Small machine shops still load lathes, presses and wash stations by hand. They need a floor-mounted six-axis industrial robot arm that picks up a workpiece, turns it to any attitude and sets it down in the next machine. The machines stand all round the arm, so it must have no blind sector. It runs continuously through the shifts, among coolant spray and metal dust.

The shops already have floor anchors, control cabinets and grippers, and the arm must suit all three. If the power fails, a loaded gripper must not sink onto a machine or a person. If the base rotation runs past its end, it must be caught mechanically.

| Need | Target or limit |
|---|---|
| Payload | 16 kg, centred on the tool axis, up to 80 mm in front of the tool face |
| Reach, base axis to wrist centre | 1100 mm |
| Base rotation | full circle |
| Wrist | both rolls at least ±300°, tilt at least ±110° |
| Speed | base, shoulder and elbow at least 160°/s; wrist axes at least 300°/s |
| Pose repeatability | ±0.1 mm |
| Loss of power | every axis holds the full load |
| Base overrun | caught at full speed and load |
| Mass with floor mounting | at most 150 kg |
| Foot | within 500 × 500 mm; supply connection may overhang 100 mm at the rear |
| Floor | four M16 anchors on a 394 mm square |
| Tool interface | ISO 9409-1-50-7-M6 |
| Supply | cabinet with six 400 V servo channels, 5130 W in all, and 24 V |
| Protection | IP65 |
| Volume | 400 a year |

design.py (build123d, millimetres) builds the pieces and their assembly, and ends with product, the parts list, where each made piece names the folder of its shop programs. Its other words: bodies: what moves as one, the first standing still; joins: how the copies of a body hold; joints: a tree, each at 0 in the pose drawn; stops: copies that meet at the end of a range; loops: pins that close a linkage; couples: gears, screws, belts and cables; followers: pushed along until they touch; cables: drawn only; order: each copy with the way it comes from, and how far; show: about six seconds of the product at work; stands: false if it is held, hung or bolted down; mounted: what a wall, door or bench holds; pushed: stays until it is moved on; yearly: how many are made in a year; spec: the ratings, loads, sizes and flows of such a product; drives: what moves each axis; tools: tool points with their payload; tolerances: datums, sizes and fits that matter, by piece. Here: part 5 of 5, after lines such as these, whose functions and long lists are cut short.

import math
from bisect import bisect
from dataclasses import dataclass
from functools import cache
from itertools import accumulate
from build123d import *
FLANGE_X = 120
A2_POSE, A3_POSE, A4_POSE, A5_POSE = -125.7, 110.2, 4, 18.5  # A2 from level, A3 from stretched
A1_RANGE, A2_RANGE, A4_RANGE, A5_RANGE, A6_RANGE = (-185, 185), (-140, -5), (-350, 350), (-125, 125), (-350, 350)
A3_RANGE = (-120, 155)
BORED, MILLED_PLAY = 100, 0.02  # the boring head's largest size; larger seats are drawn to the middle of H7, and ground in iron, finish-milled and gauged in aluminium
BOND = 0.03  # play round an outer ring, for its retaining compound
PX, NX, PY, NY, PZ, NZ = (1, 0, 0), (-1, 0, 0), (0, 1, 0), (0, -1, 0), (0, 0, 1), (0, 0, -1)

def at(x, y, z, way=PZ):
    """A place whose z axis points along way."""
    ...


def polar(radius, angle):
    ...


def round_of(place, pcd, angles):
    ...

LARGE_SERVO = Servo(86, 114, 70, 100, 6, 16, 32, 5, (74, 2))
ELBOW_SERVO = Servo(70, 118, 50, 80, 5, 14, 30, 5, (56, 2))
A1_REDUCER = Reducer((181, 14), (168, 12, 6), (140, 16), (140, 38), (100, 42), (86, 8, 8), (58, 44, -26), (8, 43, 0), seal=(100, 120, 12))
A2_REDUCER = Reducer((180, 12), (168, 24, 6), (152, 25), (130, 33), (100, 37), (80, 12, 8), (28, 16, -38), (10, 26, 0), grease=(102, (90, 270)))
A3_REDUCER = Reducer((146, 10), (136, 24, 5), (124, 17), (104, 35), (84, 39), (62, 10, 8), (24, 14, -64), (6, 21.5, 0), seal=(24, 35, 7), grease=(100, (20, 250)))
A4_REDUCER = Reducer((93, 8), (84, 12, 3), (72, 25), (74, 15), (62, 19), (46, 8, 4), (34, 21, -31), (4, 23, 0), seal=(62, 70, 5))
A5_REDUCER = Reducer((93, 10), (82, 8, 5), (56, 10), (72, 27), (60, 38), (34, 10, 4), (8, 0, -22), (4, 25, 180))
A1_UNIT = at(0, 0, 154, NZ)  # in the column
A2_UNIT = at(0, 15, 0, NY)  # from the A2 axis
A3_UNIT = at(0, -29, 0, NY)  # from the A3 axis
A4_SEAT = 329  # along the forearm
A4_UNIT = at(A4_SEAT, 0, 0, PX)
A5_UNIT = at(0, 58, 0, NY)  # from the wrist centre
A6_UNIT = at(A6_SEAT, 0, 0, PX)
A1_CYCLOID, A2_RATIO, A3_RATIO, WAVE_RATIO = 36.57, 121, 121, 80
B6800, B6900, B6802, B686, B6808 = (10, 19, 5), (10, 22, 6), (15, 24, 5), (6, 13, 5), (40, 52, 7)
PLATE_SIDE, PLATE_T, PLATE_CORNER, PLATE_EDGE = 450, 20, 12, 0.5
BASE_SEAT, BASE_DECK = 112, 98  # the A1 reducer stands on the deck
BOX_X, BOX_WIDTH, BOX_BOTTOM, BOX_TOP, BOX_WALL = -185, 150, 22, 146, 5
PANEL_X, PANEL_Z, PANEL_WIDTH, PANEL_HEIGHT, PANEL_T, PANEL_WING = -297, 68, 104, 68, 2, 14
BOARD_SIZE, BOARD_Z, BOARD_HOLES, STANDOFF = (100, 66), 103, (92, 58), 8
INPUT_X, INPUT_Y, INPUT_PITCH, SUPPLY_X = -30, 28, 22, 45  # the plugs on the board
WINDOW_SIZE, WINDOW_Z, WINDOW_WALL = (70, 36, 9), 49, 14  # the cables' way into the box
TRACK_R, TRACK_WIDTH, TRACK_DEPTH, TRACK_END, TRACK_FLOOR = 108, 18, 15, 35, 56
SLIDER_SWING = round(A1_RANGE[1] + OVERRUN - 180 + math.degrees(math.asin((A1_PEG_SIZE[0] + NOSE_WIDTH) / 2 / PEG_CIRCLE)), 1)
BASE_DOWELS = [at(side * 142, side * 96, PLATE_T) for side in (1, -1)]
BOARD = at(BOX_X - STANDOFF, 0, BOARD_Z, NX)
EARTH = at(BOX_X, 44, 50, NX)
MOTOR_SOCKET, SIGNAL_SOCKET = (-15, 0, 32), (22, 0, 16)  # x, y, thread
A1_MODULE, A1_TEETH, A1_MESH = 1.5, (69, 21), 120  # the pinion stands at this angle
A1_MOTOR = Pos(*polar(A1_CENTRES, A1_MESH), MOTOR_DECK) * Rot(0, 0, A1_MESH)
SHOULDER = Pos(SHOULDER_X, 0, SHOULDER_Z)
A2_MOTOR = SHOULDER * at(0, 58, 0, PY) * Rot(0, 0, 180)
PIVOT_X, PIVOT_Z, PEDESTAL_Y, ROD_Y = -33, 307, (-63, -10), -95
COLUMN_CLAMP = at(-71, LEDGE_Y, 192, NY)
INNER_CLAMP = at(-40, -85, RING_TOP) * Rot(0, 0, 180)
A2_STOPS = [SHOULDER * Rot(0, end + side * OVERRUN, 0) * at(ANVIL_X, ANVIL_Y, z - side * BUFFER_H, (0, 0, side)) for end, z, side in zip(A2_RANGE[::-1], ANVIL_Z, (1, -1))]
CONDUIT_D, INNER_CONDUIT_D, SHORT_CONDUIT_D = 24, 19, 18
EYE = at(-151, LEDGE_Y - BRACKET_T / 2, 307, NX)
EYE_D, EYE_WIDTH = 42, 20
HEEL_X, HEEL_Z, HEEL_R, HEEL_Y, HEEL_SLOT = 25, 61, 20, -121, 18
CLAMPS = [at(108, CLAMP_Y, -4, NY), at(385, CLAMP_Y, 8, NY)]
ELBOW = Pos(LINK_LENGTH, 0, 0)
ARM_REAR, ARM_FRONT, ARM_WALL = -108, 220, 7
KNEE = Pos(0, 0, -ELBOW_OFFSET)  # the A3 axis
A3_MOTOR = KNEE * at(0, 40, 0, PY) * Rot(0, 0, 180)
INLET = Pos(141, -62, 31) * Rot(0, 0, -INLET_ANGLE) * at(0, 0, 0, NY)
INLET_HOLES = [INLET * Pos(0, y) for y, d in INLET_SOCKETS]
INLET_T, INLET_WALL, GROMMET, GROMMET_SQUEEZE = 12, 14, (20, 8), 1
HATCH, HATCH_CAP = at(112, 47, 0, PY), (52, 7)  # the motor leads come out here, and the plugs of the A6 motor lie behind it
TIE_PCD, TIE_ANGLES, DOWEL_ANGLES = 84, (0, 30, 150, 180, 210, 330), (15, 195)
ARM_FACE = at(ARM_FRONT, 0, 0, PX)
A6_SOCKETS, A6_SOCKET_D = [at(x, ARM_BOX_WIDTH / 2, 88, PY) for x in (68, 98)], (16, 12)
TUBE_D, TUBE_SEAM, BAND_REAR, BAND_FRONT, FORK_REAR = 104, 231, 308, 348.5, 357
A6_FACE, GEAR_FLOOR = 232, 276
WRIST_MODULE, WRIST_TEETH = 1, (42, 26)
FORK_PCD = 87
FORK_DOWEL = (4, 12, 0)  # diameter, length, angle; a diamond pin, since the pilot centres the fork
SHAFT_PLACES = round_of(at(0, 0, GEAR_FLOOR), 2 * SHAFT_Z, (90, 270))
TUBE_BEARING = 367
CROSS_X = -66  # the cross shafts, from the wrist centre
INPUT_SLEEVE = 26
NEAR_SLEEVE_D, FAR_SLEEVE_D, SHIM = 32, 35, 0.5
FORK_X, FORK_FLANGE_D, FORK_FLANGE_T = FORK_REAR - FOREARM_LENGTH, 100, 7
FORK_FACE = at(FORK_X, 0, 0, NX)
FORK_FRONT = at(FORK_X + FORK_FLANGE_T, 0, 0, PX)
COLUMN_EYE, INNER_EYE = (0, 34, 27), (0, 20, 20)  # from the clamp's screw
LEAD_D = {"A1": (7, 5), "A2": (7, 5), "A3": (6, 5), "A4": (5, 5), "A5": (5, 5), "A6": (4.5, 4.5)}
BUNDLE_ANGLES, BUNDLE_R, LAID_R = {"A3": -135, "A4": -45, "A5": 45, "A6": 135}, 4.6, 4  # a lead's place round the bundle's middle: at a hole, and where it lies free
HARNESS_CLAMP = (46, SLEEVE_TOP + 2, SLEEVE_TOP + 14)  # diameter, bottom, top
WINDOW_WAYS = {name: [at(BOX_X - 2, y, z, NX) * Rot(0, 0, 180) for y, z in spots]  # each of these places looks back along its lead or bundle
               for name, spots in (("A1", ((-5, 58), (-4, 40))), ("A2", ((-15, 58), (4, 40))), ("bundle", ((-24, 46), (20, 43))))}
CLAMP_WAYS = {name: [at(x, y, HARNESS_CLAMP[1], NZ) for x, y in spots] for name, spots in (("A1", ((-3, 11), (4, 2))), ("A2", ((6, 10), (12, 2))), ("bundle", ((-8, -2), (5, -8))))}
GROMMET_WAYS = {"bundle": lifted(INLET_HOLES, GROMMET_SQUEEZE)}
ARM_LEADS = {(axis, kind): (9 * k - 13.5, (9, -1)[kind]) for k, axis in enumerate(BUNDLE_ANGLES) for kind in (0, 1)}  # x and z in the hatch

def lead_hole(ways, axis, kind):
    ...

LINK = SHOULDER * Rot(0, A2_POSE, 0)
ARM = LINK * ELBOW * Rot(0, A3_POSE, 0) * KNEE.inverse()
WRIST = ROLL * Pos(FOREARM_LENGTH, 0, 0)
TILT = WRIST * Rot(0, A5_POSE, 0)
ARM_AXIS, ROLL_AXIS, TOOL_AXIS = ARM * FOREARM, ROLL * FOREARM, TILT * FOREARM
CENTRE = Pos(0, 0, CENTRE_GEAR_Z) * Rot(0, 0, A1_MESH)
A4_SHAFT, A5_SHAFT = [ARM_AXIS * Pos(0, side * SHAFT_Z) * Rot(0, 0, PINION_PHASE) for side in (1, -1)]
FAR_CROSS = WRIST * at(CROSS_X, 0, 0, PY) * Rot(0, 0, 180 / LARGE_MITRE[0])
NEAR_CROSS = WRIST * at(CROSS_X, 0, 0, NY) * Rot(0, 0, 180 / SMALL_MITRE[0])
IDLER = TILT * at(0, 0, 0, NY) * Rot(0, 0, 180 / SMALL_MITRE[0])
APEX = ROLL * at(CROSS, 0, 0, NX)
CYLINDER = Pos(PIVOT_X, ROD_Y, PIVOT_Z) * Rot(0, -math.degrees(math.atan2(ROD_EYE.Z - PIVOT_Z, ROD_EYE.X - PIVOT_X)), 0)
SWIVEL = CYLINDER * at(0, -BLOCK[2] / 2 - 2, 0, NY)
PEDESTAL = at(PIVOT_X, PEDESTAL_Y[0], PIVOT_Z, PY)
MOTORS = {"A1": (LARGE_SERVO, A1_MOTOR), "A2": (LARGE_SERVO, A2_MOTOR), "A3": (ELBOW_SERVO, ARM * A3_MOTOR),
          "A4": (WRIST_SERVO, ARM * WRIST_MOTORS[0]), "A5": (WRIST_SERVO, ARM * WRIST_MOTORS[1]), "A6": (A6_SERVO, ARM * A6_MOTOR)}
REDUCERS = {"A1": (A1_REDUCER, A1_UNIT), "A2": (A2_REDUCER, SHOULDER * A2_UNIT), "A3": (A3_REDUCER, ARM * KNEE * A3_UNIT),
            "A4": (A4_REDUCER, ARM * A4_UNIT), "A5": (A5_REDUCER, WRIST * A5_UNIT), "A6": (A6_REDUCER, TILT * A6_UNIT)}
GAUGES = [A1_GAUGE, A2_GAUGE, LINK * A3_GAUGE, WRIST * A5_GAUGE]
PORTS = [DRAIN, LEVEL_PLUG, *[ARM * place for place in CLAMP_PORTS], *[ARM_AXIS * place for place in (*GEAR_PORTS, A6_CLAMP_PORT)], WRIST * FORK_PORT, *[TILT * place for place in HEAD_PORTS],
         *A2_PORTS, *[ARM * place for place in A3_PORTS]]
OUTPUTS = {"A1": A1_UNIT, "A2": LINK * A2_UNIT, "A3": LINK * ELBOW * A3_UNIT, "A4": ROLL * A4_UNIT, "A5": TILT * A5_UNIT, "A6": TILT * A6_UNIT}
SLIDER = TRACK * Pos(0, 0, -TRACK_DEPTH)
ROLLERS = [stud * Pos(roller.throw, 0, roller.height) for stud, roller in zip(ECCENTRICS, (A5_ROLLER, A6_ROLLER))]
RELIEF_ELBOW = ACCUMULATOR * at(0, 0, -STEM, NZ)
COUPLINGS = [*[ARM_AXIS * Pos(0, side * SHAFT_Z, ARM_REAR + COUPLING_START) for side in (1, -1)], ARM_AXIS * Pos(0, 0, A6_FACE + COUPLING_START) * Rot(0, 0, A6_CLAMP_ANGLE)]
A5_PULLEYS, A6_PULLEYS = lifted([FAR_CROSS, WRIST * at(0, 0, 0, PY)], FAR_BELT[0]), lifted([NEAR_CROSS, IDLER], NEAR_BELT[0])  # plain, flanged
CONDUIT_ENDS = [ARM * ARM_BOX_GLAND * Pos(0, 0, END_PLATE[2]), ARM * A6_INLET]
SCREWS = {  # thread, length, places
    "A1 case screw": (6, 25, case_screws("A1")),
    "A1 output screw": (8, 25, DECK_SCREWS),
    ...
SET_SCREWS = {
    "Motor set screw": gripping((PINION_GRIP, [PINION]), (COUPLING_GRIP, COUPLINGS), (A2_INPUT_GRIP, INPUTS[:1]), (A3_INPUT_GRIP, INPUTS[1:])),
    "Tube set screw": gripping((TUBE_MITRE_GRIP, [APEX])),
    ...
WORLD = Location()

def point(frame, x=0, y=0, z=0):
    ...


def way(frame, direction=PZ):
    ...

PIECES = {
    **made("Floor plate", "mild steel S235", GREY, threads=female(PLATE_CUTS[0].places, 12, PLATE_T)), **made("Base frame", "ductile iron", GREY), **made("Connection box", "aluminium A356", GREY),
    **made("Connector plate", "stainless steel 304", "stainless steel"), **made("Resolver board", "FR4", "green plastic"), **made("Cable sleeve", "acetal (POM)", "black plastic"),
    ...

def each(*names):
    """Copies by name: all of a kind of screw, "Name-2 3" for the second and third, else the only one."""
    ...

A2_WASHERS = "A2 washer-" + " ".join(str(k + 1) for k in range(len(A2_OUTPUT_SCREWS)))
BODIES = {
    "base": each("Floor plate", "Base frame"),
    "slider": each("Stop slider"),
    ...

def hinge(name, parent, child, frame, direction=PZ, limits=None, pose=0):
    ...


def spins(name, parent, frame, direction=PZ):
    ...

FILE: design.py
JOINTS = [
    hinge("A1", "base", "column", A1_UNIT, NZ, A1_RANGE),
    hinge("trailing stop", "base", "slider", SLIDER * Pos(0, 0, TRACK_DEPTH / 2), PZ, (-SLIDER_SWING, SLIDER_SWING)),
    hinge("A2", "column", "link arm", SHOULDER, PY, A2_RANGE, A2_POSE),
    hinge("A3", "link arm", "arm", LINK * ELBOW * A3_UNIT, NZ, A3_RANGE, A3_POSE),
    hinge("A4", "arm", "wrist", ARM * A4_UNIT, PZ, A4_RANGE, A4_POSE),
    hinge("A5", "wrist", "head", WRIST, PY, A5_RANGE, A5_POSE),
    hinge("A6", "head", "flange", TILT * A6_UNIT, PZ, A6_RANGE),
    spins("A1 centre gear", "column", CENTRE), spins("A1 rotor", "column", A1_MOTOR),
    spins("A2 rotor", "column", A2_MOTOR), spins("A3 rotor", "arm", ARM * A3_MOTOR),
    spins("A4 wave generator", "arm", ARM * A4_UNIT), spins("A4 rotor", "arm", A4_SHAFT * Pos(0, 0, GEAR_FLOOR)),
    spins("A5 wave generator", "wrist", WRIST * A5_UNIT, NZ), spins("A5 cross shaft", "wrist", FAR_CROSS * Pos(0, 0, 30)),
    spins("A5 tube", "wrist", ROLL_AXIS * Pos(0, 0, TUBE_BEARING)), spins("A5 rotor", "arm", A5_SHAFT * Pos(0, 0, GEAR_FLOOR)),
    spins("A6 wave generator", "head", TILT * A6_UNIT), spins("A6 idler", "head", IDLER * Pos(0, 0, 27), NZ),
    spins("A6 cross shaft", "wrist", NEAR_CROSS * Pos(0, 0, 27), NZ), spins("A6 rotor", "wrist", APEX * Pos(0, 0, 22), NZ),
    spins("A5 roller", "wrist", ROLLERS[0] * Pos(0, 0, 3)), spins("A6 roller", "wrist", ROLLERS[1] * Pos(0, 0, 3), NZ),
    hinge("cylinder swing", "column", "cylinder", PEDESTAL),
    {"name": "rod stroke", "type": "slide", "on": "cylinder", "moves": "rod", "at": point(CYLINDER), "axis": way(CYLINDER, PX), "range": [-1.5, 107.5]}]


def couple(follows, drive, follower, driver, **how):
    return {"follows": follows, "drive": drive, "between": each(follower, driver), **how}


def geared(follows, axis, ratio):
    return couple(follows, axis, f"{axis} reducer input", f"{axis} reducer output", ratio=ratio, unit=True)


WRIST_STAGE = -WRIST_TEETH[0] / WRIST_TEETH[1]
COUPLES = [  # A4 also turns the shafts of A5 and A6, and A5 those of A6; the controller makes up for it. A couple has one drive
    geared("A1 centre gear", "A1", A1_CYCLOID), couple("A1 rotor", "A1 centre gear", "A1 pinion", "A1 centre gear", ratio=-A1_TEETH[0] / A1_TEETH[1]),
    geared("A2 rotor", "A2", A2_RATIO), geared("A3 rotor", "A3", -A3_RATIO),
    geared("A4 wave generator", "A4", -WAVE_RATIO), couple("A4 rotor", "A4 wave generator", "Wrist pinion-1", "A4 wheel", ratio=WRIST_STAGE),
    geared("A5 wave generator", "A5", -WAVE_RATIO), couple("A5 cross shaft", "A5 wave generator", "A5 plain pulley", "A5 pulley", belt="A5 belt-1"),
    couple("A5 tube", "A5 cross shaft", "A5 mitre pinion", "A5 mitre gear", ratio=1), couple("A5 rotor", "A5 tube", "Wrist pinion-2", "A5 wheel", ratio=WRIST_STAGE),
    geared("A6 wave generator", "A6", -WAVE_RATIO), couple("A6 idler", "A6 wave generator", "A6 mitre gear-3", "A6 mitre gear-4", ratio=1),
    couple("A6 cross shaft", "A6 idler", "A6 plain pulley", "A6 pulley", belt="A6 belt-1"), couple("A6 rotor", "A6 cross shaft", "A6 mitre gear-1", "A6 mitre gear-2", ratio=-1),
    couple("A5 roller", "A5 wave generator", "A5 roller", "A5 pulley", belt="A5 belt-1", crossed=True), couple("A6 roller", "A6 idler", "A6 roller", "A6 pulley", belt="A6 belt-1", crossed=True)]


def pressed(host, *names):
    return [[copy, *each(host), "press"] for copy in each(*names)]


def bonded(host, *names):
    return [[copy, *each(host), "glue"] for copy in each(*names)]


# Each clocking pin is pressed into the bare piece, on an anvil, and slides into the reducer's output: no press force goes through a main bearing
CLOCKED = ("Base frame", "Link arm", "Link arm", "A4 output flange", "Tilting head", "Tool flange")
# Dowels, bushes, seals and cable entries are drawn at their nominal size, without the oversize that grips
# Every screw goes in with thread lock, and machined joints without an O-ring get a liquid gasket; neither is listed
JOINS = [
    *pressed("Floor plate", "Base dowel", "Base diamond pin"), *pressed("Base frame", "Cable entry"), *pressed("Rotating column", "Sleeve seal", "Pedestal bush-1 2"),
    *pressed("Link arm", "Shoulder cap", "Elbow cap"), *pressed("Arm housing", "Forearm dowel", "Forearm diamond pin", "Arm cable entry", "Power grommet", "Signal grommet"),
    *[join for axis, link in zip(REDUCERS, CLOCKED) for join in pressed(link, f"{axis} reducer dowel")],
    *[join for axis in ("A1", "A3", "A4") for join in pressed(f"{axis} reducer case", f"{axis} seal")],
    *pressed("A4 output flange", "Fork dowel"), *pressed("A6 collar", "A6 seal"),
    *pressed("Connecting shaft-1", "Shaft bearing inner ring-1", "Wrist pinion-1"), *pressed("Connecting shaft-2", "Shaft bearing inner ring-2", "Wrist pinion-2"),
    *pressed("A5 tube", "A5 wheel", "Tube bearing inner ring-1"), *pressed("A6 shaft", "A6 shaft bearing inner ring"), *pressed("Trunnion", "Support bearing inner ring"),
    *pressed("Near cross shaft-1", "Gear bearing inner ring-1 2"), *pressed("Far cross shaft", "Gear bearing inner ring-3 4"),
    *pressed("Near cross shaft-2", "Gear bearing inner ring-5 6"), *pressed("A6 input shaft", "Gear bearing inner ring-7 8"),
    *bonded("Rotating column", "Stop peg"),  # m6 in H7 may have no grip, and it hangs: it is set in retaining compound
    *bonded("Base frame", "Stop tube-1 2"), *bonded("Tilting head", "Head buffer-1 2"), *bonded("A5 tube", "Tube bearing inner ring-2"),
    *bonded("Forearm tube", "Shaft bearing outer ring-1 2", "Tube bearing outer ring-1"), *bonded("A4 output flange", "Tube bearing outer ring-2"), *bonded("Wrist fork", "Support bearing outer ring"),
    *bonded("A5 mitre pinion", "A6 shaft bearing outer ring"), *bonded("Bearing sleeve-1", "Gear bearing outer ring-1 2"), *bonded("Far bearing sleeve", "Gear bearing outer ring-3 4"),
    *bonded("Trunnion", "Gear bearing outer ring-5 6"), *bonded("Bearing sleeve-2", "Gear bearing outer ring-7 8"),
    *[[*each(coupling, shaft), "clamp"] for coupling, shaft in (("Coupling-1", "Connecting shaft-1"), ("Coupling-2", "Connecting shaft-2"), ("A6 coupling", "A6 shaft"))]]


def put(frame, direction, travel, *names):
    """They come along that direction of the frame."""
    return {"put": [name for name in names if name[0] == "@"] or each(*names), "from": way(frame, direction), "travel": travel}


def first(name):
    return {"put": [name] if name[0] == "@" else each(name)}


def drive_in(name):
    d, length, places = SCREWS[name]
    return put(places[0], PZ, length + 3 * d, name)


def tighten(name, number=1):
    return put(SET_SCREWS[name][2][number - 1], PZ, 14, f"{name}-{number}")


def group(name, *sequence):
    return {"group": name, "steps": list(sequence)}


def rings(name, number=1):
    return f"{name} inner ring-{number}", f"{name} outer ring-{number}"


def plug(*numbers):
    return [put(PORTS[k - 1], PZ, 14, f"Taper plug-{k}") for k in numbers]


def motor_group(axis, hub, screw):
    place = MOTORS[axis][1]
    return group(f"{axis} motor", {"put": each(f"{axis} motor", f"{axis} motor rotor")}, put(place, NZ, 40, f"{axis} motor O-ring"), put(place, NZ, 60, hub), tighten("Motor set screw", screw))


def reducer_group(axis, *more):
    parts = ("case", "output") if axis in ("A2", "A3", "A6") else ("case", "output", "input")
    reducer, place = REDUCERS[axis]
    return group(f"{axis} reducer", {"put": each(*[f"{axis} reducer {part}" for part in parts])}, *([put(reducer.seal_seat(place), NZ, 25, f"{axis} seal")] if reducer.seal else []),
                 {"put": each(f"{axis} reducer O-ring"), "in_place": "opened"}, *more)


def clock(axis):
    return put(OUTPUTS[axis], NZ, 40, f"{axis} reducer dowel")


def gear_set(name, frame, sleeve, number, shaft, gear, screw, *more, behind=()):
    """A short shaft in its sleeve, with its mitre gear, what lies behind that gear, and what it drives. The shaft stands on the anvil, and each bearing is pressed by its inner ring."""
    return group(name, first(shaft), put(frame, NZ, 60, *rings("Gear bearing", number + 1)), put(frame, NZ, 60, sleeve), put(frame, NZ, 40, *rings("Gear bearing", number)),
                 *[put(frame, NZ, 30, piece) for piece in (*behind, gear)], tighten("Gear set screw", screw), *more)


def pulley_on(frame, pulley, screw):
    return put(frame, PZ, 30, pulley), tighten("Pulley set screw", screw)


def shaft_set(number, frame):
    return group(f"connecting shaft {number}", first(f"Connecting shaft-{number}"), put(frame, PZ, 50, *rings("Shaft bearing", number)),
                 put(frame, PX, 15, f"Pinion key-{number}"), put(frame, PZ, 40, f"Wrist pinion-{number}"))


ORDER = [
    reducer_group("A1", put(WORLD, PZ, 30, "A1 centre gear"), drive_in("Centre gear screw")),
    group("cable sleeve", first("Cable sleeve"), {"put": each("Sleeve O-ring"), "in_place": "opened"}),
    group("base", first("Base frame"), clock("A1"), put(WORLD, PZ, 25, "Stop tube-1 2"), put(WORLD, PZ, 25, "Stop slider"), put(WORLD, PZ, 20, "Stop keeper"), drive_in("Keeper screw"), *plug(1)),
    group("turntable", first("Rotating column"), put(WORLD, NZ, 80, "Sleeve seal"), put(WORLD, NZ, 90, "@A1 reducer"), drive_in("A1 case screw"), put(WORLD, NZ, 40, "Stop peg"),
          put(WORLD, NZ, 60, "@base"), drive_in("A1 output screw"), put(WORLD, NZ, 230, "@cable sleeve"), drive_in("Sleeve screw")),
    first("Floor plate"), put(WORLD, PZ, 30, "Base dowel", "Base diamond pin"), put(WORLD, PZ, 60, "@turntable"),
    put(WORLD, PZ, 70, "Stud-1 2 3 4"), put(WORLD, PZ, 40, "Washer-1 2 3 4"), put(WORLD, PZ, 40, "Nut-1 2 3 4"), put(WORLD, PZ, 15, "Screw plug"),
    put(WORLD, NX, 20, "Cable entry"), put(WORLD, NX, 20, "Standoff-1 2 3 4"), put(WORLD, NX, 20, "Resolver board"), drive_in("Board screw"), put(WORLD, NX, 20, "Earth terminal"), drive_in("Earth screw"),
    group("connector plate", first("Connector plate"), put(WORLD, NX, 30, "Motor socket", "Signal socket"), put(WORLD, PX, 30, "Motor socket nut", "Signal socket nut")),
    group("connection box", first("Connection box"), put(WORLD, NX, 40, "@connector plate"), drive_in("Connector plate screw")),
    put(WORLD, NX, 60, "@connection box"), drive_in("Box screw"),  # its leads are long enough to be plugged while it lies beside the base
    put(WORLD, NY, 40, "Pedestal bush-1"), put(WORLD, PY, 30, "Pedestal bush-2"), put(WORLD, PZ, 20, "Harness clamp"), drive_in("Harness clamp screw"),
    put(WORLD, NY, 30, "Accumulator"), put(WORLD, PY, 15, "Relief elbow"),
    motor_group("A1", "A1 pinion", 1), put(WORLD, PZ, 70, "@A1 motor"), drive_in("A1 motor screw"),
    put(GAUGES[0], PZ, 70, "Zero gauge-1"), put(GAUGES[1], PZ, 35, "Zero gauge-2"), *plug(2),
    reducer_group("A2"), put(WORLD, NY, 90, "@A2 reducer"), drive_in("A2 case screw"), motor_group("A2", "A2 reducer input", 5), put(WORLD, PY, 70, "@A2 motor"), drive_in("A2 motor screw"), *plug(11, 12),
    put(A2_STOPS[0], PZ, 12, "Stop buffer-1"), put(A2_STOPS[1], PZ, 12, "Stop buffer-2"), put(WORLD, PZ, 20, "Inner clamp"), drive_in("Inner clamp screw"),
    group("link arm", first("Link arm"), clock("A2"), clock("A3")),
    put(WORLD, NY, 60, "@link arm"), put(WORLD, NY, 30, A2_WASHERS), drive_in("A2 output screw"), put(WORLD, NY, 100, "Shoulder cap"), put(WORLD, NY, 20, "Cap plug-1 2 3"),
    group("counterbalance", {"put": each("Counterbalance cylinder", "Counterbalance rod", "Rod eye ball")}, put(WORLD, NY, 20, "Oil swivel", "Fill valve")),
    {**put(WORLD, NY, 110, "@counterbalance"), "turn": {"at": point(CYLINDER), "axis": PY, "angle": 24}},
    {"put": each("Trunnion circlip"), "in_place": "opened"}, put(WORLD, NY, 70, "Heel pin"), put(WORLD, PZ, 12, "Oil filler"),
    put(WORLD, NY, 8, "Conduit bracket"), drive_in("Bracket screw"), put(WORLD, NY, 20, "Column clamp"), drive_in("Column clamp screw"),
    motor_group("A4", "Coupling-1", 2), motor_group("A5", "Coupling-2", 3), motor_group("A6", "A6 coupling", 4), motor_group("A3", "A3 reducer input", 6),
    reducer_group("A3"), reducer_group("A4", put(ARM, NX, 30, "A4 wheel"), drive_in("A4 wheel screw")), reducer_group("A5"), reducer_group("A6"),
    shaft_set(1, A4_SHAFT), shaft_set(2, A5_SHAFT),
    group("A5 tube", first("A5 tube"), put(ROLL_AXIS, PX, 15, "Wheel key"), put(ARM, NX, 30, "A5 wheel"), put(ARM, NX, 20, *rings("Tube bearing"))),
    group("A6 shaft", first("A6 shaft"), put(ARM, PX, 40, *rings("A6 shaft bearing")), put(ARM, PX, 30, "A6 mitre gear-1"), tighten("Gear set screw")),
    group("forearm", first("Forearm tube"), put(ARM, NX, 60, "@A6 motor"), drive_in("A6 motor screw"), put(ARM, PX, 60, "@A5 tube")),
    group("arm box", first("Arm box"), put(ARM, PX, 10, "Box end plate"), put(ARM, PX, 20, "Conduit fitting-1", "Conduit fitting cap-1"), put(ARM, PY, 15, "A6 socket", "A6 signal socket")),
    group("A4 output flange", first("A4 output flange"), clock("A4"), put(ARM, PX, 15, "Fork dowel")),
    group("arm", first("Arm housing"), put(ARM, PX, 20, "Forearm dowel", "Forearm diamond pin"), put(ARM, PX, 130, "@forearm"),
          put(ARM, PX, 420, "@connecting shaft 1"), put(ARM, PX, 420, "@connecting shaft 2"), put(ARM, PX, 90, "A4 ring"), drive_in("Ring screw"), drive_in("Tie screw"),
          put(ARM, PX, 110, "@A4 reducer"), drive_in("A4 case screw"), put(ARM, PX, 60, "@A4 output flange"), drive_in("A4 output screw"),
          put(ARM, PX, 30, *rings("Tube bearing", 2)), put(ARM, PX, 30, "A5 mitre pinion"), tighten("Tube set screw"), put(ARM, PX, 160, "@A6 shaft"),
          put(ARM, NX, 60, "@A4 motor"), put(ARM, NX, 60, "@A5 motor"), drive_in("Wrist motor screw"),
          put(ARM, PY, 50, "Coupling screw-1 2"), put(COUPLINGS[2], PX, 65, "Coupling screw-3"), *plug(3, 4, 5, 6, 7),
          put(ARM, NY, 50, "Grease O-ring-1 2"), put(ARM, NY, 100, "@A3 reducer"), drive_in("A3 case screw"), put(ARM, PY, 100, "@A3 motor"), drive_in("A3 motor screw"), *plug(13, 14),
          put(ARM, NY, 30, "Stop pin-1 2"), put(ARM, PY, 15, "Conduit fitting-2", "Conduit fitting cap-2"), put(ARM, PY, 15, "Arm cable entry"),
          put(ARM * INLET, PZ, 15, "Power grommet", "Signal grommet"), put(ARM * INLET, PZ, 15, "Conduit flange"), drive_in("Conduit flange screw"),
          put(ARM, PZ, 20, "@arm box"), put(ARM, PZ, 55, "Arm box screw"), put(ARM, PZ, 10, "Arm box lid"), drive_in("Box lid screw")),
    put(WORLD, PY, 80, "@arm"), drive_in("A3 output screw"), put(WORLD, NY, 50, "Elbow cap"), put(WORLD, NY, 25, "Cap plug-4", "Zero gauge-3"),
    put(WORLD, NY, 15, "Link clamp-1 2"), drive_in("Link clamp screw"),
    gear_set("near cross shaft", NEAR_CROSS, "Bearing sleeve-1", 1, "Near cross shaft-1", "A6 mitre gear-2", 2, *pulley_on(NEAR_CROSS, "A6 plain pulley", 3)),
    gear_set("far cross shaft", FAR_CROSS, "Far bearing sleeve", 3, "Far cross shaft", "A5 mitre gear", 5, *pulley_on(FAR_CROSS, "A5 plain pulley", 1), behind=["Far shim"]),
    group("trunnion and bearing", first("Trunnion"), put(IDLER, PZ, 20, *rings("Support bearing"))),
    gear_set("trunnion", IDLER, "@trunnion and bearing", 5, "Near cross shaft-2", "A6 mitre gear-3", 3, *pulley_on(IDLER, "A6 pulley", 4)),
    gear_set("A6 input", TOOL_AXIS, "Bearing sleeve-2", 7, "A6 input shaft", "A6 mitre gear-4", 4, put(TOOL_AXIS, PZ, 30, "A6 reducer input"), drive_in("Wave generator screw"), behind=["Input spacer"]),
    group("A6 collar", first("A6 collar"), put(TILT, NX, 20, "A6 seal")),
    group("tool flange", first("Tool flange"), clock("A6")),
    group("head", first("Tilting head"), clock("A5"), put(TILT, PZ, 10, "Head buffer-1"), put(TILT, NZ, 10, "Head buffer-2"), *plug(9, 10)),
    group("fork", first("Wrist fork"), put(WRIST, PY, 110, "Near shim"), put(WRIST, PY, 120, "@near cross shaft"), put(WRIST, PY, 60, "@far cross shaft"), *plug(8)),
    put(ARM, PX, 70, "@fork"), {**put(WRIST, PX, 20), "put": each("Fork screw")[:-5]},
    {"put": each("Fork screw")[-5:], "path": [[12.5 * v for v in way(WRIST, PX)], [40 * v for v in way(WRIST, NY)]]},  # under the near ear
    put(WRIST, PX, 20, "Short zero gauge"),
    tighten("Sleeve set screw"), tighten("Far sleeve set screw"),  # once both meshes have been tried at their pulleys
    put(WRIST, PX, 100, "@head"), put(WRIST, PY, 50, "@A5 reducer"), drive_in("A5 case screw"), drive_in("A5 output screw"),
    put(TILT, PX, 90, "@A6 input"), put(WRIST, NY, 50, "@trunnion"), *[put(place, PZ, 25, f"Head set screw-{k + 1}") for k, place in enumerate(SET_SCREWS["Head set screw"][2])],
    *pulley_on(A5_PULLEYS[1], "A5 pulley", 2),
    {"put": each("A5 belt"), "in_place": "wound"}, {"put": each("A6 belt"), "in_place": "wound"},  # each goes slack over the flanges, and then onto the plain pulley
    put(WRIST, PY, 30, "A5 roller stud", "A5 roller"), drive_in("A5 roller screw"), put(WRIST, NY, 20, "A6 roller stud", "A6 roller"), drive_in("A6 roller screw"),
    put(WRIST, NY, 10, "Belt lid"), drive_in("Belt lid screw"), put(WRIST, NY, 25, "Zero gauge-4"), put(WRIST, NY, 15, "Side cover"), drive_in("Side cover screw"), drive_in("Short cover screw"),
    put(WRIST, PY, 30, "Belt cover"), drive_in("Belt cover screw"),
    put(TILT, PX, 40, "@A6 reducer"), put(TILT, PX, 30, "@A6 collar"), drive_in("Collar screw"), put(TILT, PX, 20, "@tool flange"), drive_in("Tool flange screw")]


def via(body, frame, *stations):
    """Points (x, y, z) of a cable's way on one body; a fourth entry is the direction there."""
    return [(body, Vector(point(frame, *station[:3])), way(frame, station[3]) if len(station) > 3 else None) for station in stations]


def headed(stations):
    """Where no direction is given, it halves the bend."""
    return [(body, spot, Vector(heading or (spot - stations[k - 1][1]).normalized() + (stations[k + 1][1] - spot).normalized()).normalized()) for k, (body, spot, heading) in enumerate(stations)]


def cable(d, finish, *parts):
    stations = headed([station for part in parts for station in part])
    return {"d": d, "finish": finish, "through": [[body, [round(v, 3) for v in spot], [round(v, 4) for v in heading]] for body, spot, heading in stations]}


def beside(stations, start, end):
    """One lead of the bundle that takes that way. It keeps its place among the others, and twists evenly from its hole at start to that at end."""
    stations, last = headed(stations), len(stations) - 1
    asides = [start.position - stations[0][1]]
    for before, after in zip(stations, stations[1:]):
        asides.append(asides[-1] - (before[2] + after[2]) * (asides[-1].dot(after[2]) / (1 + before[2].dot(after[2]))))
    twist = asides[-1].get_signed_angle(end.position - stations[-1][1], stations[-1][2])
    return [(body, spot + aside.normalized().rotate(Axis((0, 0, 0), heading), twist * k / last) * (LAID_R if 0 < k < last else BUNDLE_R), heading)
            for k, ((body, spot, heading), aside) in enumerate(zip(stations, asides))]


SOCKET_PINS = {"A1": (5, 6), "A2": (5, -6), "A3": (-2.5, -3), "A4": (-9, -3), "A5": (-9, 3), "A6": (-2.5, 3)}  # y and z from the middle of the motor socket


def through_the_box(axis, kind):
    """A power lead comes from the motor socket in a slack bow, a signal lead from its input on the board."""
    entry, (aside, up), number = lead_hole(WINDOW_WAYS, axis, kind).position, SOCKET_PINS[axis], list(LEAD_D).index(axis)
    if kind == 0:
        return via("base", WORLD, (PANEL_X + 8, MOTOR_SOCKET[0] + aside, PANEL_Z + up, PX), (-244, entry.Y - 8 + up, entry.Z + 26 + up))
    x, y, z = point(BOARD, INPUT_X + INPUT_PITCH * (number % 3), INPUT_Y if number < 3 else -INPUT_Y, 6)
    return via("base", WORLD, (x, y, z, NX), (x - (z - entry.Z) / 2 - 4, (y + entry.Y) / 2, (z + entry.Z) / 2, NZ))


def up_the_sleeve(name, kind):
    """Three quarters round the base, loose, and up to the clamp on the column: the loop takes up the turn of A1."""
    (start, side, z), (x, y, end) = WINDOW_WAYS[name][kind].position, CLAMP_WAYS[name][kind].position
    loop = [(*polar(radius + 0.6 * side, angle), z - sag) for angle, radius, sag in ((150, 114, 6), (100, 104, 6), (40, 102, 6), (-20, 102, 6), (-85, 108, 6), (-127, 94, 14))]
    return via("base", WORLD, (start, side, z, PX), (BOX_X + 24, side, z, PX), *loop, (x - 42, y - 16, 41 + (z - WINDOW_Z) / 2), (x, y, 98, PZ)) + via("column", WORLD, (x, y, end, PZ))


def off_the_clamp(name, kind, *stations):
    x, y, z = CLAMP_WAYS[name][kind].position
    return via("column", WORLD, (x, y, HARNESS_CLAMP[2], PZ), *stations)


def into(axis, socket, reach=20):
    servo, place = MOTORS[axis]
    return via("column" if axis in ("A1", "A2") else "arm", place * servo.sockets()[socket], (0, 0, reach, NZ), (0, 0, -4, NZ))


def column_lead(axis, kind, *stations):
    return cable(LEAD_D[axis][kind], (POWER, SIGNAL)[kind], through_the_box(axis, kind), up_the_sleeve(axis, kind), off_the_clamp(axis, kind, *stations), into(axis, kind))


def through_the_arm(axis, kind):
    """The lead leaves its bundle behind the grommet, crosses between the shafts' tubes, and comes out at the far side."""
    x, z = ARM_LEADS[axis, kind]
    bend = [(150 + x / 3, -34 + x / 6, 38), (136 + x / 2, -25 + x / 6, 21)] if kind == 0 else [(141 - x / 20, -34 + x / 5, 14 - x / 12)]
    return (via("arm", ARM * lead_hole(GROMMET_WAYS, axis, kind), (0, 0, -GROMMET[1] - GROMMET_SQUEEZE, NZ)) + via("arm", ARM, *bend, (124 - 3 * kind + 0.55 * x, -2, z + 4.5))
            + via("arm", ARM * HATCH, (x, -z, -HATCH_CAP[1] - 4, PZ), (x, -z, 2, PZ)))


def arm_lead(axis, kind, *stations, end=None):
    window, clamp, grommet = [lead_hole(ways, axis, kind) for ways in (WINDOW_WAYS, CLAMP_WAYS, GROMMET_WAYS)]
    return cable(LEAD_D[axis][kind], (POWER, SIGNAL)[kind], through_the_box(axis, kind), beside(up_the_sleeve("bundle", kind), window, clamp),
                 beside(UP_THE_CONDUITS[kind], clamp * Pos(0, 0, HARNESS_CLAMP[1] - HARNESS_CLAMP[2]), ARM * grommet),
                 through_the_arm(axis, kind), via("arm", ARM, *stations), end or into(axis, kind))


RUBBER, POWER, SIGNAL = "black rubber", "#1c1e20 plastic", "#2a2c2e plastic"
# Both conduits bow out sideways at the elbow. That slack is taken up near A3 = 20, where the inlet is furthest from their holds on the link arm
THICK_CONDUIT = [
    *via("column", EYE, (0, 0, -EYE_WIDTH / 2, PZ), (0, 0, EYE_WIDTH / 2, PZ)), *via("column", WORLD, (-198, -105, 294), (-182, -106, 259), (-124, -130, 242)),
    *via("column", COLUMN_CLAMP, (*COLUMN_EYE, PX)), *via("column", WORLD, (24, -140, 227, (10, 0, 1))),
    *via("link arm", WORLD, (131, -143, 324, (-1, 0, 7))), *via("link arm", LINK * CLAMPS[0], (0, 0, 14, PX)), *via("link arm", LINK * CLAMPS[1], (0, 0, 14, PX)),
    *via("link arm", WORLD, (-116, -152, 688, (1, -3, 6))), *via("arm", WORLD, (-75, -186, 747, (3, 0, 4)), (-50, -166, 787, (3, 7, 6))), *via("arm", ARM * INLET_HOLES[0], (0, 0, 3, NZ))]
THIN_CONDUIT = [
    *via("column", WORLD, (-104, -96, 264, (2, 0, -1))), *via("column", INNER_CLAMP, (*INNER_EYE, NX)), *via("column", WORLD, (50, -112, 232, (10, 0, -1))),
    *via("link arm", WORLD, (127, -78, 306, (0, 1, 3))),
    *via("link arm", LINK, (25, -69, -10), (84, -69, -14, PX), (250, -80, 0), (420, -98, 0, PX)), *via("link arm", WORLD, (-128, -116, 714, (2, -5, 7))),
    *via("arm", WORLD, (-78, -149, 754, (8, 0, 5)), (-46, -125, 781, (3, 8, 4))), *via("arm", ARM * INLET_HOLES[1], (0, 0, 3, NZ))]
SHORT_CONDUIT = [
    *via("arm", CONDUIT_ENDS[0], (0, 0, 28, PZ)), *via("arm", ARM, (216, 11, 97), (237, 36, 90), (233, 115, 57), (197, 120, 16)), *via("arm", CONDUIT_ENDS[1], (0, 0, 28, NZ))]
UP_THE_CONDUITS = [[*off_the_clamp("bundle", kind, *stations), *conduit[:-1], *via("arm", ARM * INLET_HOLES[kind], (0, 0, INLET_T, NZ), (0, 0, GROMMET_SQUEEZE, NZ))]
                   for kind, (stations, conduit) in enumerate((([(-39, -11, 279), (-84, -68, 272), (-104, -103, 289)], THICK_CONDUIT),
                                                               ([(-23, -18, 272), (-104, -21, 240), (-147, -45, 246), (-143, -81, 264)], THIN_CONDUIT)))]
# Electrics. The controller stands in its own cabinet, with the drivers, the brake outputs and the stop circuit that cuts both.
#   400 V, 3 phases from the drivers, X30: A1, A2 3 A (9 A peak); A3 1.6 A (5 A); A4, A5 1.1 A (3.3 A); A6 0.8 A (2.4 A).
#   24 V, 2.6 A from the brake output, X30: the six brakes, on two more cores of each motor's power lead.
#   24 V, 0.3 A from the cabinet, X31: the resolver board, which makes 9 V and 3.3 V, excites the resolvers with 2 V (17 mA each) and answers over RS-485.
#   Resolver and winding sensor of each motor: its shielded signal lead, to inputs J1 to J6 of the board.
#   Earth: X30 to the terminal on the base, and a core of each power lead to its motor's case. The fuses of the 400 V and the brakes are in the cabinet.
#   Every lead runs unbroken from the base. Those of A3 to A6 lie loose in the conduits, the power leads (14 across) in the thick one, bore 19, and the signal leads (13) in the thin one, bore 15,
#   and part inside the arm; those of A6 plug into the arm box. The conduits only guard the leads: the grommets seal the arm.
# The last of the cables is the counterbalance's oil hose, DN 4, 250 bar.
CABLES = [
    cable(CONDUIT_D, RUBBER, THICK_CONDUIT), cable(INNER_CONDUIT_D, RUBBER, THIN_CONDUIT), cable(SHORT_CONDUIT_D, RUBBER, SHORT_CONDUIT),
    column_lead("A1", 0, (10, 24, 265), (26, 62, 262), (9, 114, 243), (-43, 126, 229)), column_lead("A1", 1, (14, 22, 260), (23, 68, 243), (4, 107, 231), (-33, 123, 238)),
    column_lead("A2", 0, (25, 38, 273), (29, 58, 294), (57, 74, 325)), column_lead("A2", 1, (19, 22, 259), (33, 57, 260), (63, 81, 303)),
    cable(6, SIGNAL, via("base", WORLD, (PANEL_X + 8, SIGNAL_SOCKET[0], PANEL_Z, PX), (-255, 35, 75), (-236, 43, 88), (BOARD.position.X - 6, SUPPLY_X, BOARD_Z, PX))),
    cable(3.5, "#b9c92a plastic", via("base", WORLD, (PANEL_X + 8, MOTOR_SOCKET[0] + 9, PANEL_Z, PX), (-255, 12, 50), (-218, 42, 58)), via("base", EARTH, (0, -14, 3, (0, 1, -3)))),
    arm_lead("A3", 0, (76, 70, 22), (14, 60, 42), (-42, 64, 18)), arm_lead("A3", 1, (82, 78, 12), (8, 72, 40), (-58, 66, 16)),
    arm_lead("A4", 0, (88, 72, 32), (20, 56, 62), (-60, 50, 68), (-120, 42, 48)), arm_lead("A4", 1, (90, 84, 22), (20, 64, 70), (-60, 56, 78), (-112, 48, 40)),
    arm_lead("A5", 0, (98, 78, 36), (20, 66, 54), (-56, 62, 54), (-104, 52, -10)), arm_lead("A5", 1, (98, 90, 24), (20, 76, 52), (-56, 74, 46), (-96, 54, -24)),
    *[arm_lead("A6", kind, (128 + 4 * kind, 76 + 8 * kind, 36), (place.position.X + 12, 68, 80), end=via("arm", ARM * place, (0, 0, 14, NZ))) for kind, place in enumerate(A6_SOCKETS)],
    *[cable(LEAD_D["A6"][kind], finish, via("arm", ARM * A6_SOCKETS[kind], (0, 0, -5, NZ)), via("arm", ARM, (A6_SOCKETS[kind].position.X + 18, 0, 90 + 2.5 * side, PX)), SHORT_CONDUIT,
            via("arm", ARM, (177, 47, 2.5 * side, NY), (158, 33, 3 * side - 8, NX), (106, 32, 7 * side - 8), (96, 15, 3 * side - 11)), into("A6", kind, 14))
      for kind, (finish, side) in enumerate(((POWER, 1), (SIGNAL, -1)))],
    cable(8, "#dfe3e4 plastic", via("cylinder", SWIVEL, (-24, -7, 13, (-1, -2, 0))),
          via("column", WORLD, (-80, -119, 271), (-89, -76, 259), (-160, -14, 254), (-191, 26, 278), (-185, 40, 304)), via("column", RELIEF_ELBOW, (-30, 0, 12, PX)))]


def drive(axis, rated, peak, speed, **more):
    return {"joint": axis, "by": each(f"{axis} motor", f"{axis} motor rotor"), "rated": rated, "peak": peak, "speed": speed, "brake": True, **more}


def fit(place, depth, position, d=0):
    """An H7 bore; one that is too large to be bored is drawn in the middle of its band."""
    large = d > BORED
    return {"at": point(place, z=-depth), "size": [-MILLED_PLAY, MILLED_PLAY] if large else "H7", "position": position, **({"d": d + MILLED_PLAY * large} if d else {})}


def level(place, x, y, within):
    return {"at": point(place, x, y), "place": within}


def held(datums, *features):
    return {"general": "ISO 2768-mK", "datums": [list(spot) for spot in datums], "features": list(features)}


def dowel_fit(reducer, place, position=0.03):
    return fit(reducer.dowel_hole(place), -2, position)

TOLERANCES = {
    "Floor plate": held([(0, 0, PLATE_T)], *[fit(place, 5, 0.1) for place in BASE_DOWELS]),
    "Base frame": held([(110, 110, PLATE_T)], *[fit(place, -5, 0.05) for place in BASE_DOWELS], fit(at(0, 0, BASE_SEAT), -1, 0.03, A1_REDUCER.output[0]), dowel_fit(A1_REDUCER, A1_UNIT)),
    "Rotating column": held([point(SHOULDER * A2_UNIT, 84), point(SHOULDER * A2_UNIT, A2_REDUCER.back[0] / 2, 0, -12)],
                            fit(SHOULDER * A2_UNIT, 12, 0.02, A2_REDUCER.back[0]), fit(A2_MOTOR, 8, 0.02, LARGE_SERVO.pilot),
                            fit(A1_UNIT, 10, 0.04, A1_REDUCER.back[0]), fit(A1_MOTOR, 2, 0.04, LARGE_SERVO.pilot)),
    "Link arm": held([point(A2_UNIT, -26, 0, A2_REDUCER.output[1])], fit(A2_UNIT, 1 - A2_REDUCER.output[1], 0.06, A2_REDUCER.output[0]), dowel_fit(A2_REDUCER, A2_UNIT, 0.06),
                     fit(ELBOW * A3_UNIT, 1 - A3_REDUCER.output[1], 0.06, A3_REDUCER.output[0]), dowel_fit(A3_REDUCER, ELBOW * A3_UNIT, 0.06)),
    "Arm housing": held([(ARM_FRONT, 33, 30), point(KNEE * A3_UNIT, A3_REDUCER.back[0] / 2, 0, -10)], *[fit(place, 4, 0.03) for place in round_of(ARM_FACE, TIE_PCD, DOWEL_ANGLES)],
                        fit(KNEE * A3_UNIT, 10, 0.05, A3_REDUCER.back[0]), fit(A3_MOTOR, 8, 0.03, ELBOW_SERVO.pilot)),  # the motor's pilot is bored true to the reducer's seat
    "Forearm tube": held([(33, 30, ARM_FRONT)], *[fit(place, -4, 0.025) for place in round_of(at(0, 0, ARM_FRONT), TIE_PCD, DOWEL_ANGLES)],
                         *[fit(place, 3, 0.03) for place in SHAFT_PLACES], fit(at(0, 0, GEAR_FLOOR), 3, 0.03, B6802[1] + BOND)),
    "A4 output flange": held([(34, 0, FORK_REAR)], level(at(0, 0, TUBE_BEARING), 11.2, 0, 0.03), fit(at(*polar(FORK_PCD / 2, FORK_DOWEL[2]), FORK_REAR), 4, 0.03),
                             dowel_fit(A4_REDUCER, at(0, 0, A4_SEAT))),
    "Wrist fork": held([(FORK_X, 0, 34)], fit(FORK_FACE, 8, 0.03, 34), fit(at(CROSS_X, 46, 0, PY), 0, 0.04, FAR_SLEEVE_D), fit(at(CROSS_X, -27, 0, PY), 0, 0.04, NEAR_SLEEVE_D),
                       fit(round_of(FORK_FRONT, FORK_PCD, FORK_DOWEL[2:])[0], 3, 0.03)),
    "Tilting head": held([point(A5_UNIT, 25, 0, A5_REDUCER.output[1])], fit(at(0, 24, 0, PY), 0, 0.03, A5_REDUCER.output[0]), fit(at(0, -23, 0, PY), 0, 0.03, 44),
                         fit(at(INPUT_SLEEVE + 8, 0, 0, PX), 0, 0.04, 32), dowel_fit(A5_REDUCER, A5_UNIT))}

product = {
    "name": "Six-axis industrial robot arm",
    "yearly": 400,
    "pieces": PIECES,
    "bodies": BODIES,
    "joins": JOINS,
    "joints": JOINTS,
    "couples": COUPLES,
    "loops": [{"type": "ball", "between": ["rod", "link arm"], "at": point(LINK, HEEL_X, ROD_Y, HEEL_Z), "axis": PY}],
    "followers": [{"joint": "trailing stop", "between": each("Stop slider", "Stop peg"), "pushed": True}],
    # A1's stop takes a hit at full speed and load if the drive is cut. The buffers of A2, A3 and A5 halt an axis that runs on under its drive's torque. After a hit, tube, buffer or stop pin is renewed
    "stops": [{"joint": "trailing stop", "at": side * SLIDER_SWING, "between": each("Stop slider", f"Stop tube-{number}")} for side, number in ((1, 1), (-1, 2))],
    # A6 turns with A5 as well as with A4, and the counterbalance (up to 3.2 kN on its rod, 160 N m at A2) relieves A2; the drives name neither
    "drives": [drive("A1", 265, 660, 200), drive("A2", 410, 1030, 180), drive("A3", 167, 410, 200),
               drive("A4", 44, 96, 350), drive("A5", 44, 96, 350, **{"with": "A4"}), drive("A6", 22, 43, 500, **{"with": "A4"})],
    "tools": [{"on": "Tool flange-1", "at": point(TILT, FLANGE_X), "payload_kg": 16}],  # with its centre up to 80 from the flange
    "tolerances": TOLERANCES,
    "order": ORDER,
    "cables": CABLES,
    "show": [{"move": {"A1": 60, "A2": 62, "A3": -22, "A5": 55}, "seconds": 1.5}, {"move": {"A2": 74, "A3": -26, "A5": 47, "A6": 90}, "seconds": 0.7},
             {"move": {"A2": 40, "A3": -30, "A5": 60}, "seconds": 0.7}, {"move": {"A1": -60, "A2": 60, "A3": -50, "A4": 90, "A5": -70, "A6": -270}, "seconds": 1.7},
             {"move": {"A1": 0, "A2": 0, "A3": 0, "A4": 0, "A5": 0, "A6": 0}, "seconds": 1.4}],
    "spec": {"grams": 132000,
             "volts": 400, "watts": 5130, "ip": 65, "mates": [["Tool flange-1", "PCD 50"]]},
    "stands": False,
    "mounted": ["Floor plate-1"]}
